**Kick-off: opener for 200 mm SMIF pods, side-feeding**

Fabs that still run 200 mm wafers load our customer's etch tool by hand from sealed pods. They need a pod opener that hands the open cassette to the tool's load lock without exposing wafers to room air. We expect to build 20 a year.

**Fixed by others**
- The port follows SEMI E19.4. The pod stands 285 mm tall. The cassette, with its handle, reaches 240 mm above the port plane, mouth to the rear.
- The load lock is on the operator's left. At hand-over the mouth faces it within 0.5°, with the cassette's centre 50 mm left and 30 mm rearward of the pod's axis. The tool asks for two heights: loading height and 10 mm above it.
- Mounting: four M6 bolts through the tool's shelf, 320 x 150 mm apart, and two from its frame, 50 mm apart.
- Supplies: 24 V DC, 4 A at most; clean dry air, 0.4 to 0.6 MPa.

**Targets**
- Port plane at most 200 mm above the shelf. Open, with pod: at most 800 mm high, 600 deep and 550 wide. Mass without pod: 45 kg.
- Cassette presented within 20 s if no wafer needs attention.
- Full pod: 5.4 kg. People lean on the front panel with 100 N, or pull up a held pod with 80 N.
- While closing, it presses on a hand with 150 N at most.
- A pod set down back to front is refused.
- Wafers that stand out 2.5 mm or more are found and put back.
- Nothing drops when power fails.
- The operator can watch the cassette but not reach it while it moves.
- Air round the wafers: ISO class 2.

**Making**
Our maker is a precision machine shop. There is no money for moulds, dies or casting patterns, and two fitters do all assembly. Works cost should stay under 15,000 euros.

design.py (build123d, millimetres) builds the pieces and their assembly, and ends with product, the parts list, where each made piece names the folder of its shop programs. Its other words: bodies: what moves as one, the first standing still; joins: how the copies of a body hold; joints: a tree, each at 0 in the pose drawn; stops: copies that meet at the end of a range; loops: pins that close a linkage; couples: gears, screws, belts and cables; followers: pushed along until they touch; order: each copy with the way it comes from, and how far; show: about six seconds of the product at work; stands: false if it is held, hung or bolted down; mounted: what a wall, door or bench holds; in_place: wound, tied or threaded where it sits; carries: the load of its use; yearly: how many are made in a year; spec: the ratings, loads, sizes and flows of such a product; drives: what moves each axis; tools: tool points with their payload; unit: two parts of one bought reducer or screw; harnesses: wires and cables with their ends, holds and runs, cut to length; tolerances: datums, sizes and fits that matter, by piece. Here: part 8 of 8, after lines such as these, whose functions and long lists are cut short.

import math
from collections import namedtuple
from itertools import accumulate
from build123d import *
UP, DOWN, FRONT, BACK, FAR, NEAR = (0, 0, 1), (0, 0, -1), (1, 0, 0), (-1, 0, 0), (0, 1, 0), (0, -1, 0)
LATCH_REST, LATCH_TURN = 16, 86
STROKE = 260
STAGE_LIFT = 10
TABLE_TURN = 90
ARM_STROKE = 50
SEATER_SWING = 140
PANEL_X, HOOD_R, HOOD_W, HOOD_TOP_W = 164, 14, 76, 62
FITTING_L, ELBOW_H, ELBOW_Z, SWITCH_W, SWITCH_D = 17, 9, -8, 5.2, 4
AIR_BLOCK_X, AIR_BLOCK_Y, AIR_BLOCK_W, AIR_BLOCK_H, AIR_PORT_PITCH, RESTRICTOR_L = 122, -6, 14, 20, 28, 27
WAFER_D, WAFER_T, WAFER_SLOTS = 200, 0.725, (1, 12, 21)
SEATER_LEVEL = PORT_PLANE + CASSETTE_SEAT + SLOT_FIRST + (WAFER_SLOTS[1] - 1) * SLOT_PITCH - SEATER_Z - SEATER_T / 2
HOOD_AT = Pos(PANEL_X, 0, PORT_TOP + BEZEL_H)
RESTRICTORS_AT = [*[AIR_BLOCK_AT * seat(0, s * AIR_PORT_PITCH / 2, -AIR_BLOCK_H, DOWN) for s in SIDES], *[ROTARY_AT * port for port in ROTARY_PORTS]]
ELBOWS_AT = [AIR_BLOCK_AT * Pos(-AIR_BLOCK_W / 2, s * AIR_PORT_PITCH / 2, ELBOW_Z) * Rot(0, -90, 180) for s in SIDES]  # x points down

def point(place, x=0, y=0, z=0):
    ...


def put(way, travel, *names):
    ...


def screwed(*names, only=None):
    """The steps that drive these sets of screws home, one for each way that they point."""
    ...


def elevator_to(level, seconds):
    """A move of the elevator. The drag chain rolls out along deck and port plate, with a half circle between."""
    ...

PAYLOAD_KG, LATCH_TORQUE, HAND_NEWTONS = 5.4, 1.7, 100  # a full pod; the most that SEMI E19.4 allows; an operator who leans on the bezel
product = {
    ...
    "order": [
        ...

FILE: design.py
        put(BACK, 30, "Earth washer"), put(BACK, 30, "Earth nut-2"),
        put(UP, 30, "Top cover"), *screwed("Top cover screw"),
        put(NEAR, 70, "Tower wing"), *screwed("Wing screw"),
        put(FRONT, 60, "Base cover"), *screwed("Base cover screw"),
        put(UP, 300, "Pod shell", "Pod handle", "Pod flange", "Pod retainer"),
        put(UP, 20, "Hold-down latch"), *screwed("Hold-down set screw", only=(1, 2)),
    ],
    "show": [
        {"move": {"table": -TABLE_TURN}, "seconds": 0.8},
        {"move": {"arms": ARM_STROKE}, "seconds": 0.4},
        elevator_to(SEATER_LEVEL, 0.6), elevator_to(40 - STROKE, 0.4), elevator_to(-STROKE, 0.2),
        {"move": {"door latch": -LATCH_TURN, "hold-down": 180}, "seconds": 0.4},
        {"move": {"door latch": 0, "hold-down": 0}, "seconds": 0.4},
        elevator_to(40 - STROKE, 0.2), elevator_to(SEATER_LEVEL, 0.4),
        {"move": {"seater": SEATER_SWING}, "seconds": 0.3},
        {"move": {"seater": 0}, "seconds": 0.3},
        elevator_to(0, 0.6),
        {"move": {"arms": 0}, "seconds": 0.4},
        {"move": {"stage lift": STAGE_LIFT}, "seconds": 0.3},
        {"move": {"table": 0}, "seconds": 0.8},
        {"move": {"arms": ARM_STROKE, "stage lift": 0}, "seconds": 0.5},
    ],
    "tolerances": {"together": [*[["Base plate", wall] for wall in ("Near wall", "Far wall", "Spine", "Leg wall")], ["Deck", "Near wall"], ["Deck", "Far wall"],
                                ["Carriage plate", "Carriage arm"], ["Carriage arm", "Port plate"], ["Arm bracket", "Port door"]]},
    "spec": {
        "grams": 35000 + 2500,
        "volts": 24, "watts": 70, "bar": 6, "wafer": WAFER_D, "range_c": [18, 28],
        "loads": [{"on": "Bezel-1", "newtons": HAND_NEWTONS, "way": list(DOWN), "at": point(HOOD_AT, y=HOOD_W)}, {"joint": "door latch", "newton_metres": LATCH_TORQUE}],
        # The air block has the only passages that are made; all others lie in tubes and bought units.
        "flows": [{"of": "air", "bar": 6, "in": point(inlet, z=RESTRICTOR_L - 2), "out": point(outlet, FITTING_L - 2, 0, ELBOW_H), "bore": 1.5}
                  for inlet, outlet in zip(RESTRICTORS_AT, ELBOWS_AT)],
        "mates": [["Cassette-1", "wafer slots 200"], ["Wafer-1", "wafer 200"], ["Port door-1", "SEMI E19.4 port door"], ["Port plate-1", "SEMI E19.4 port"]],
    },
}
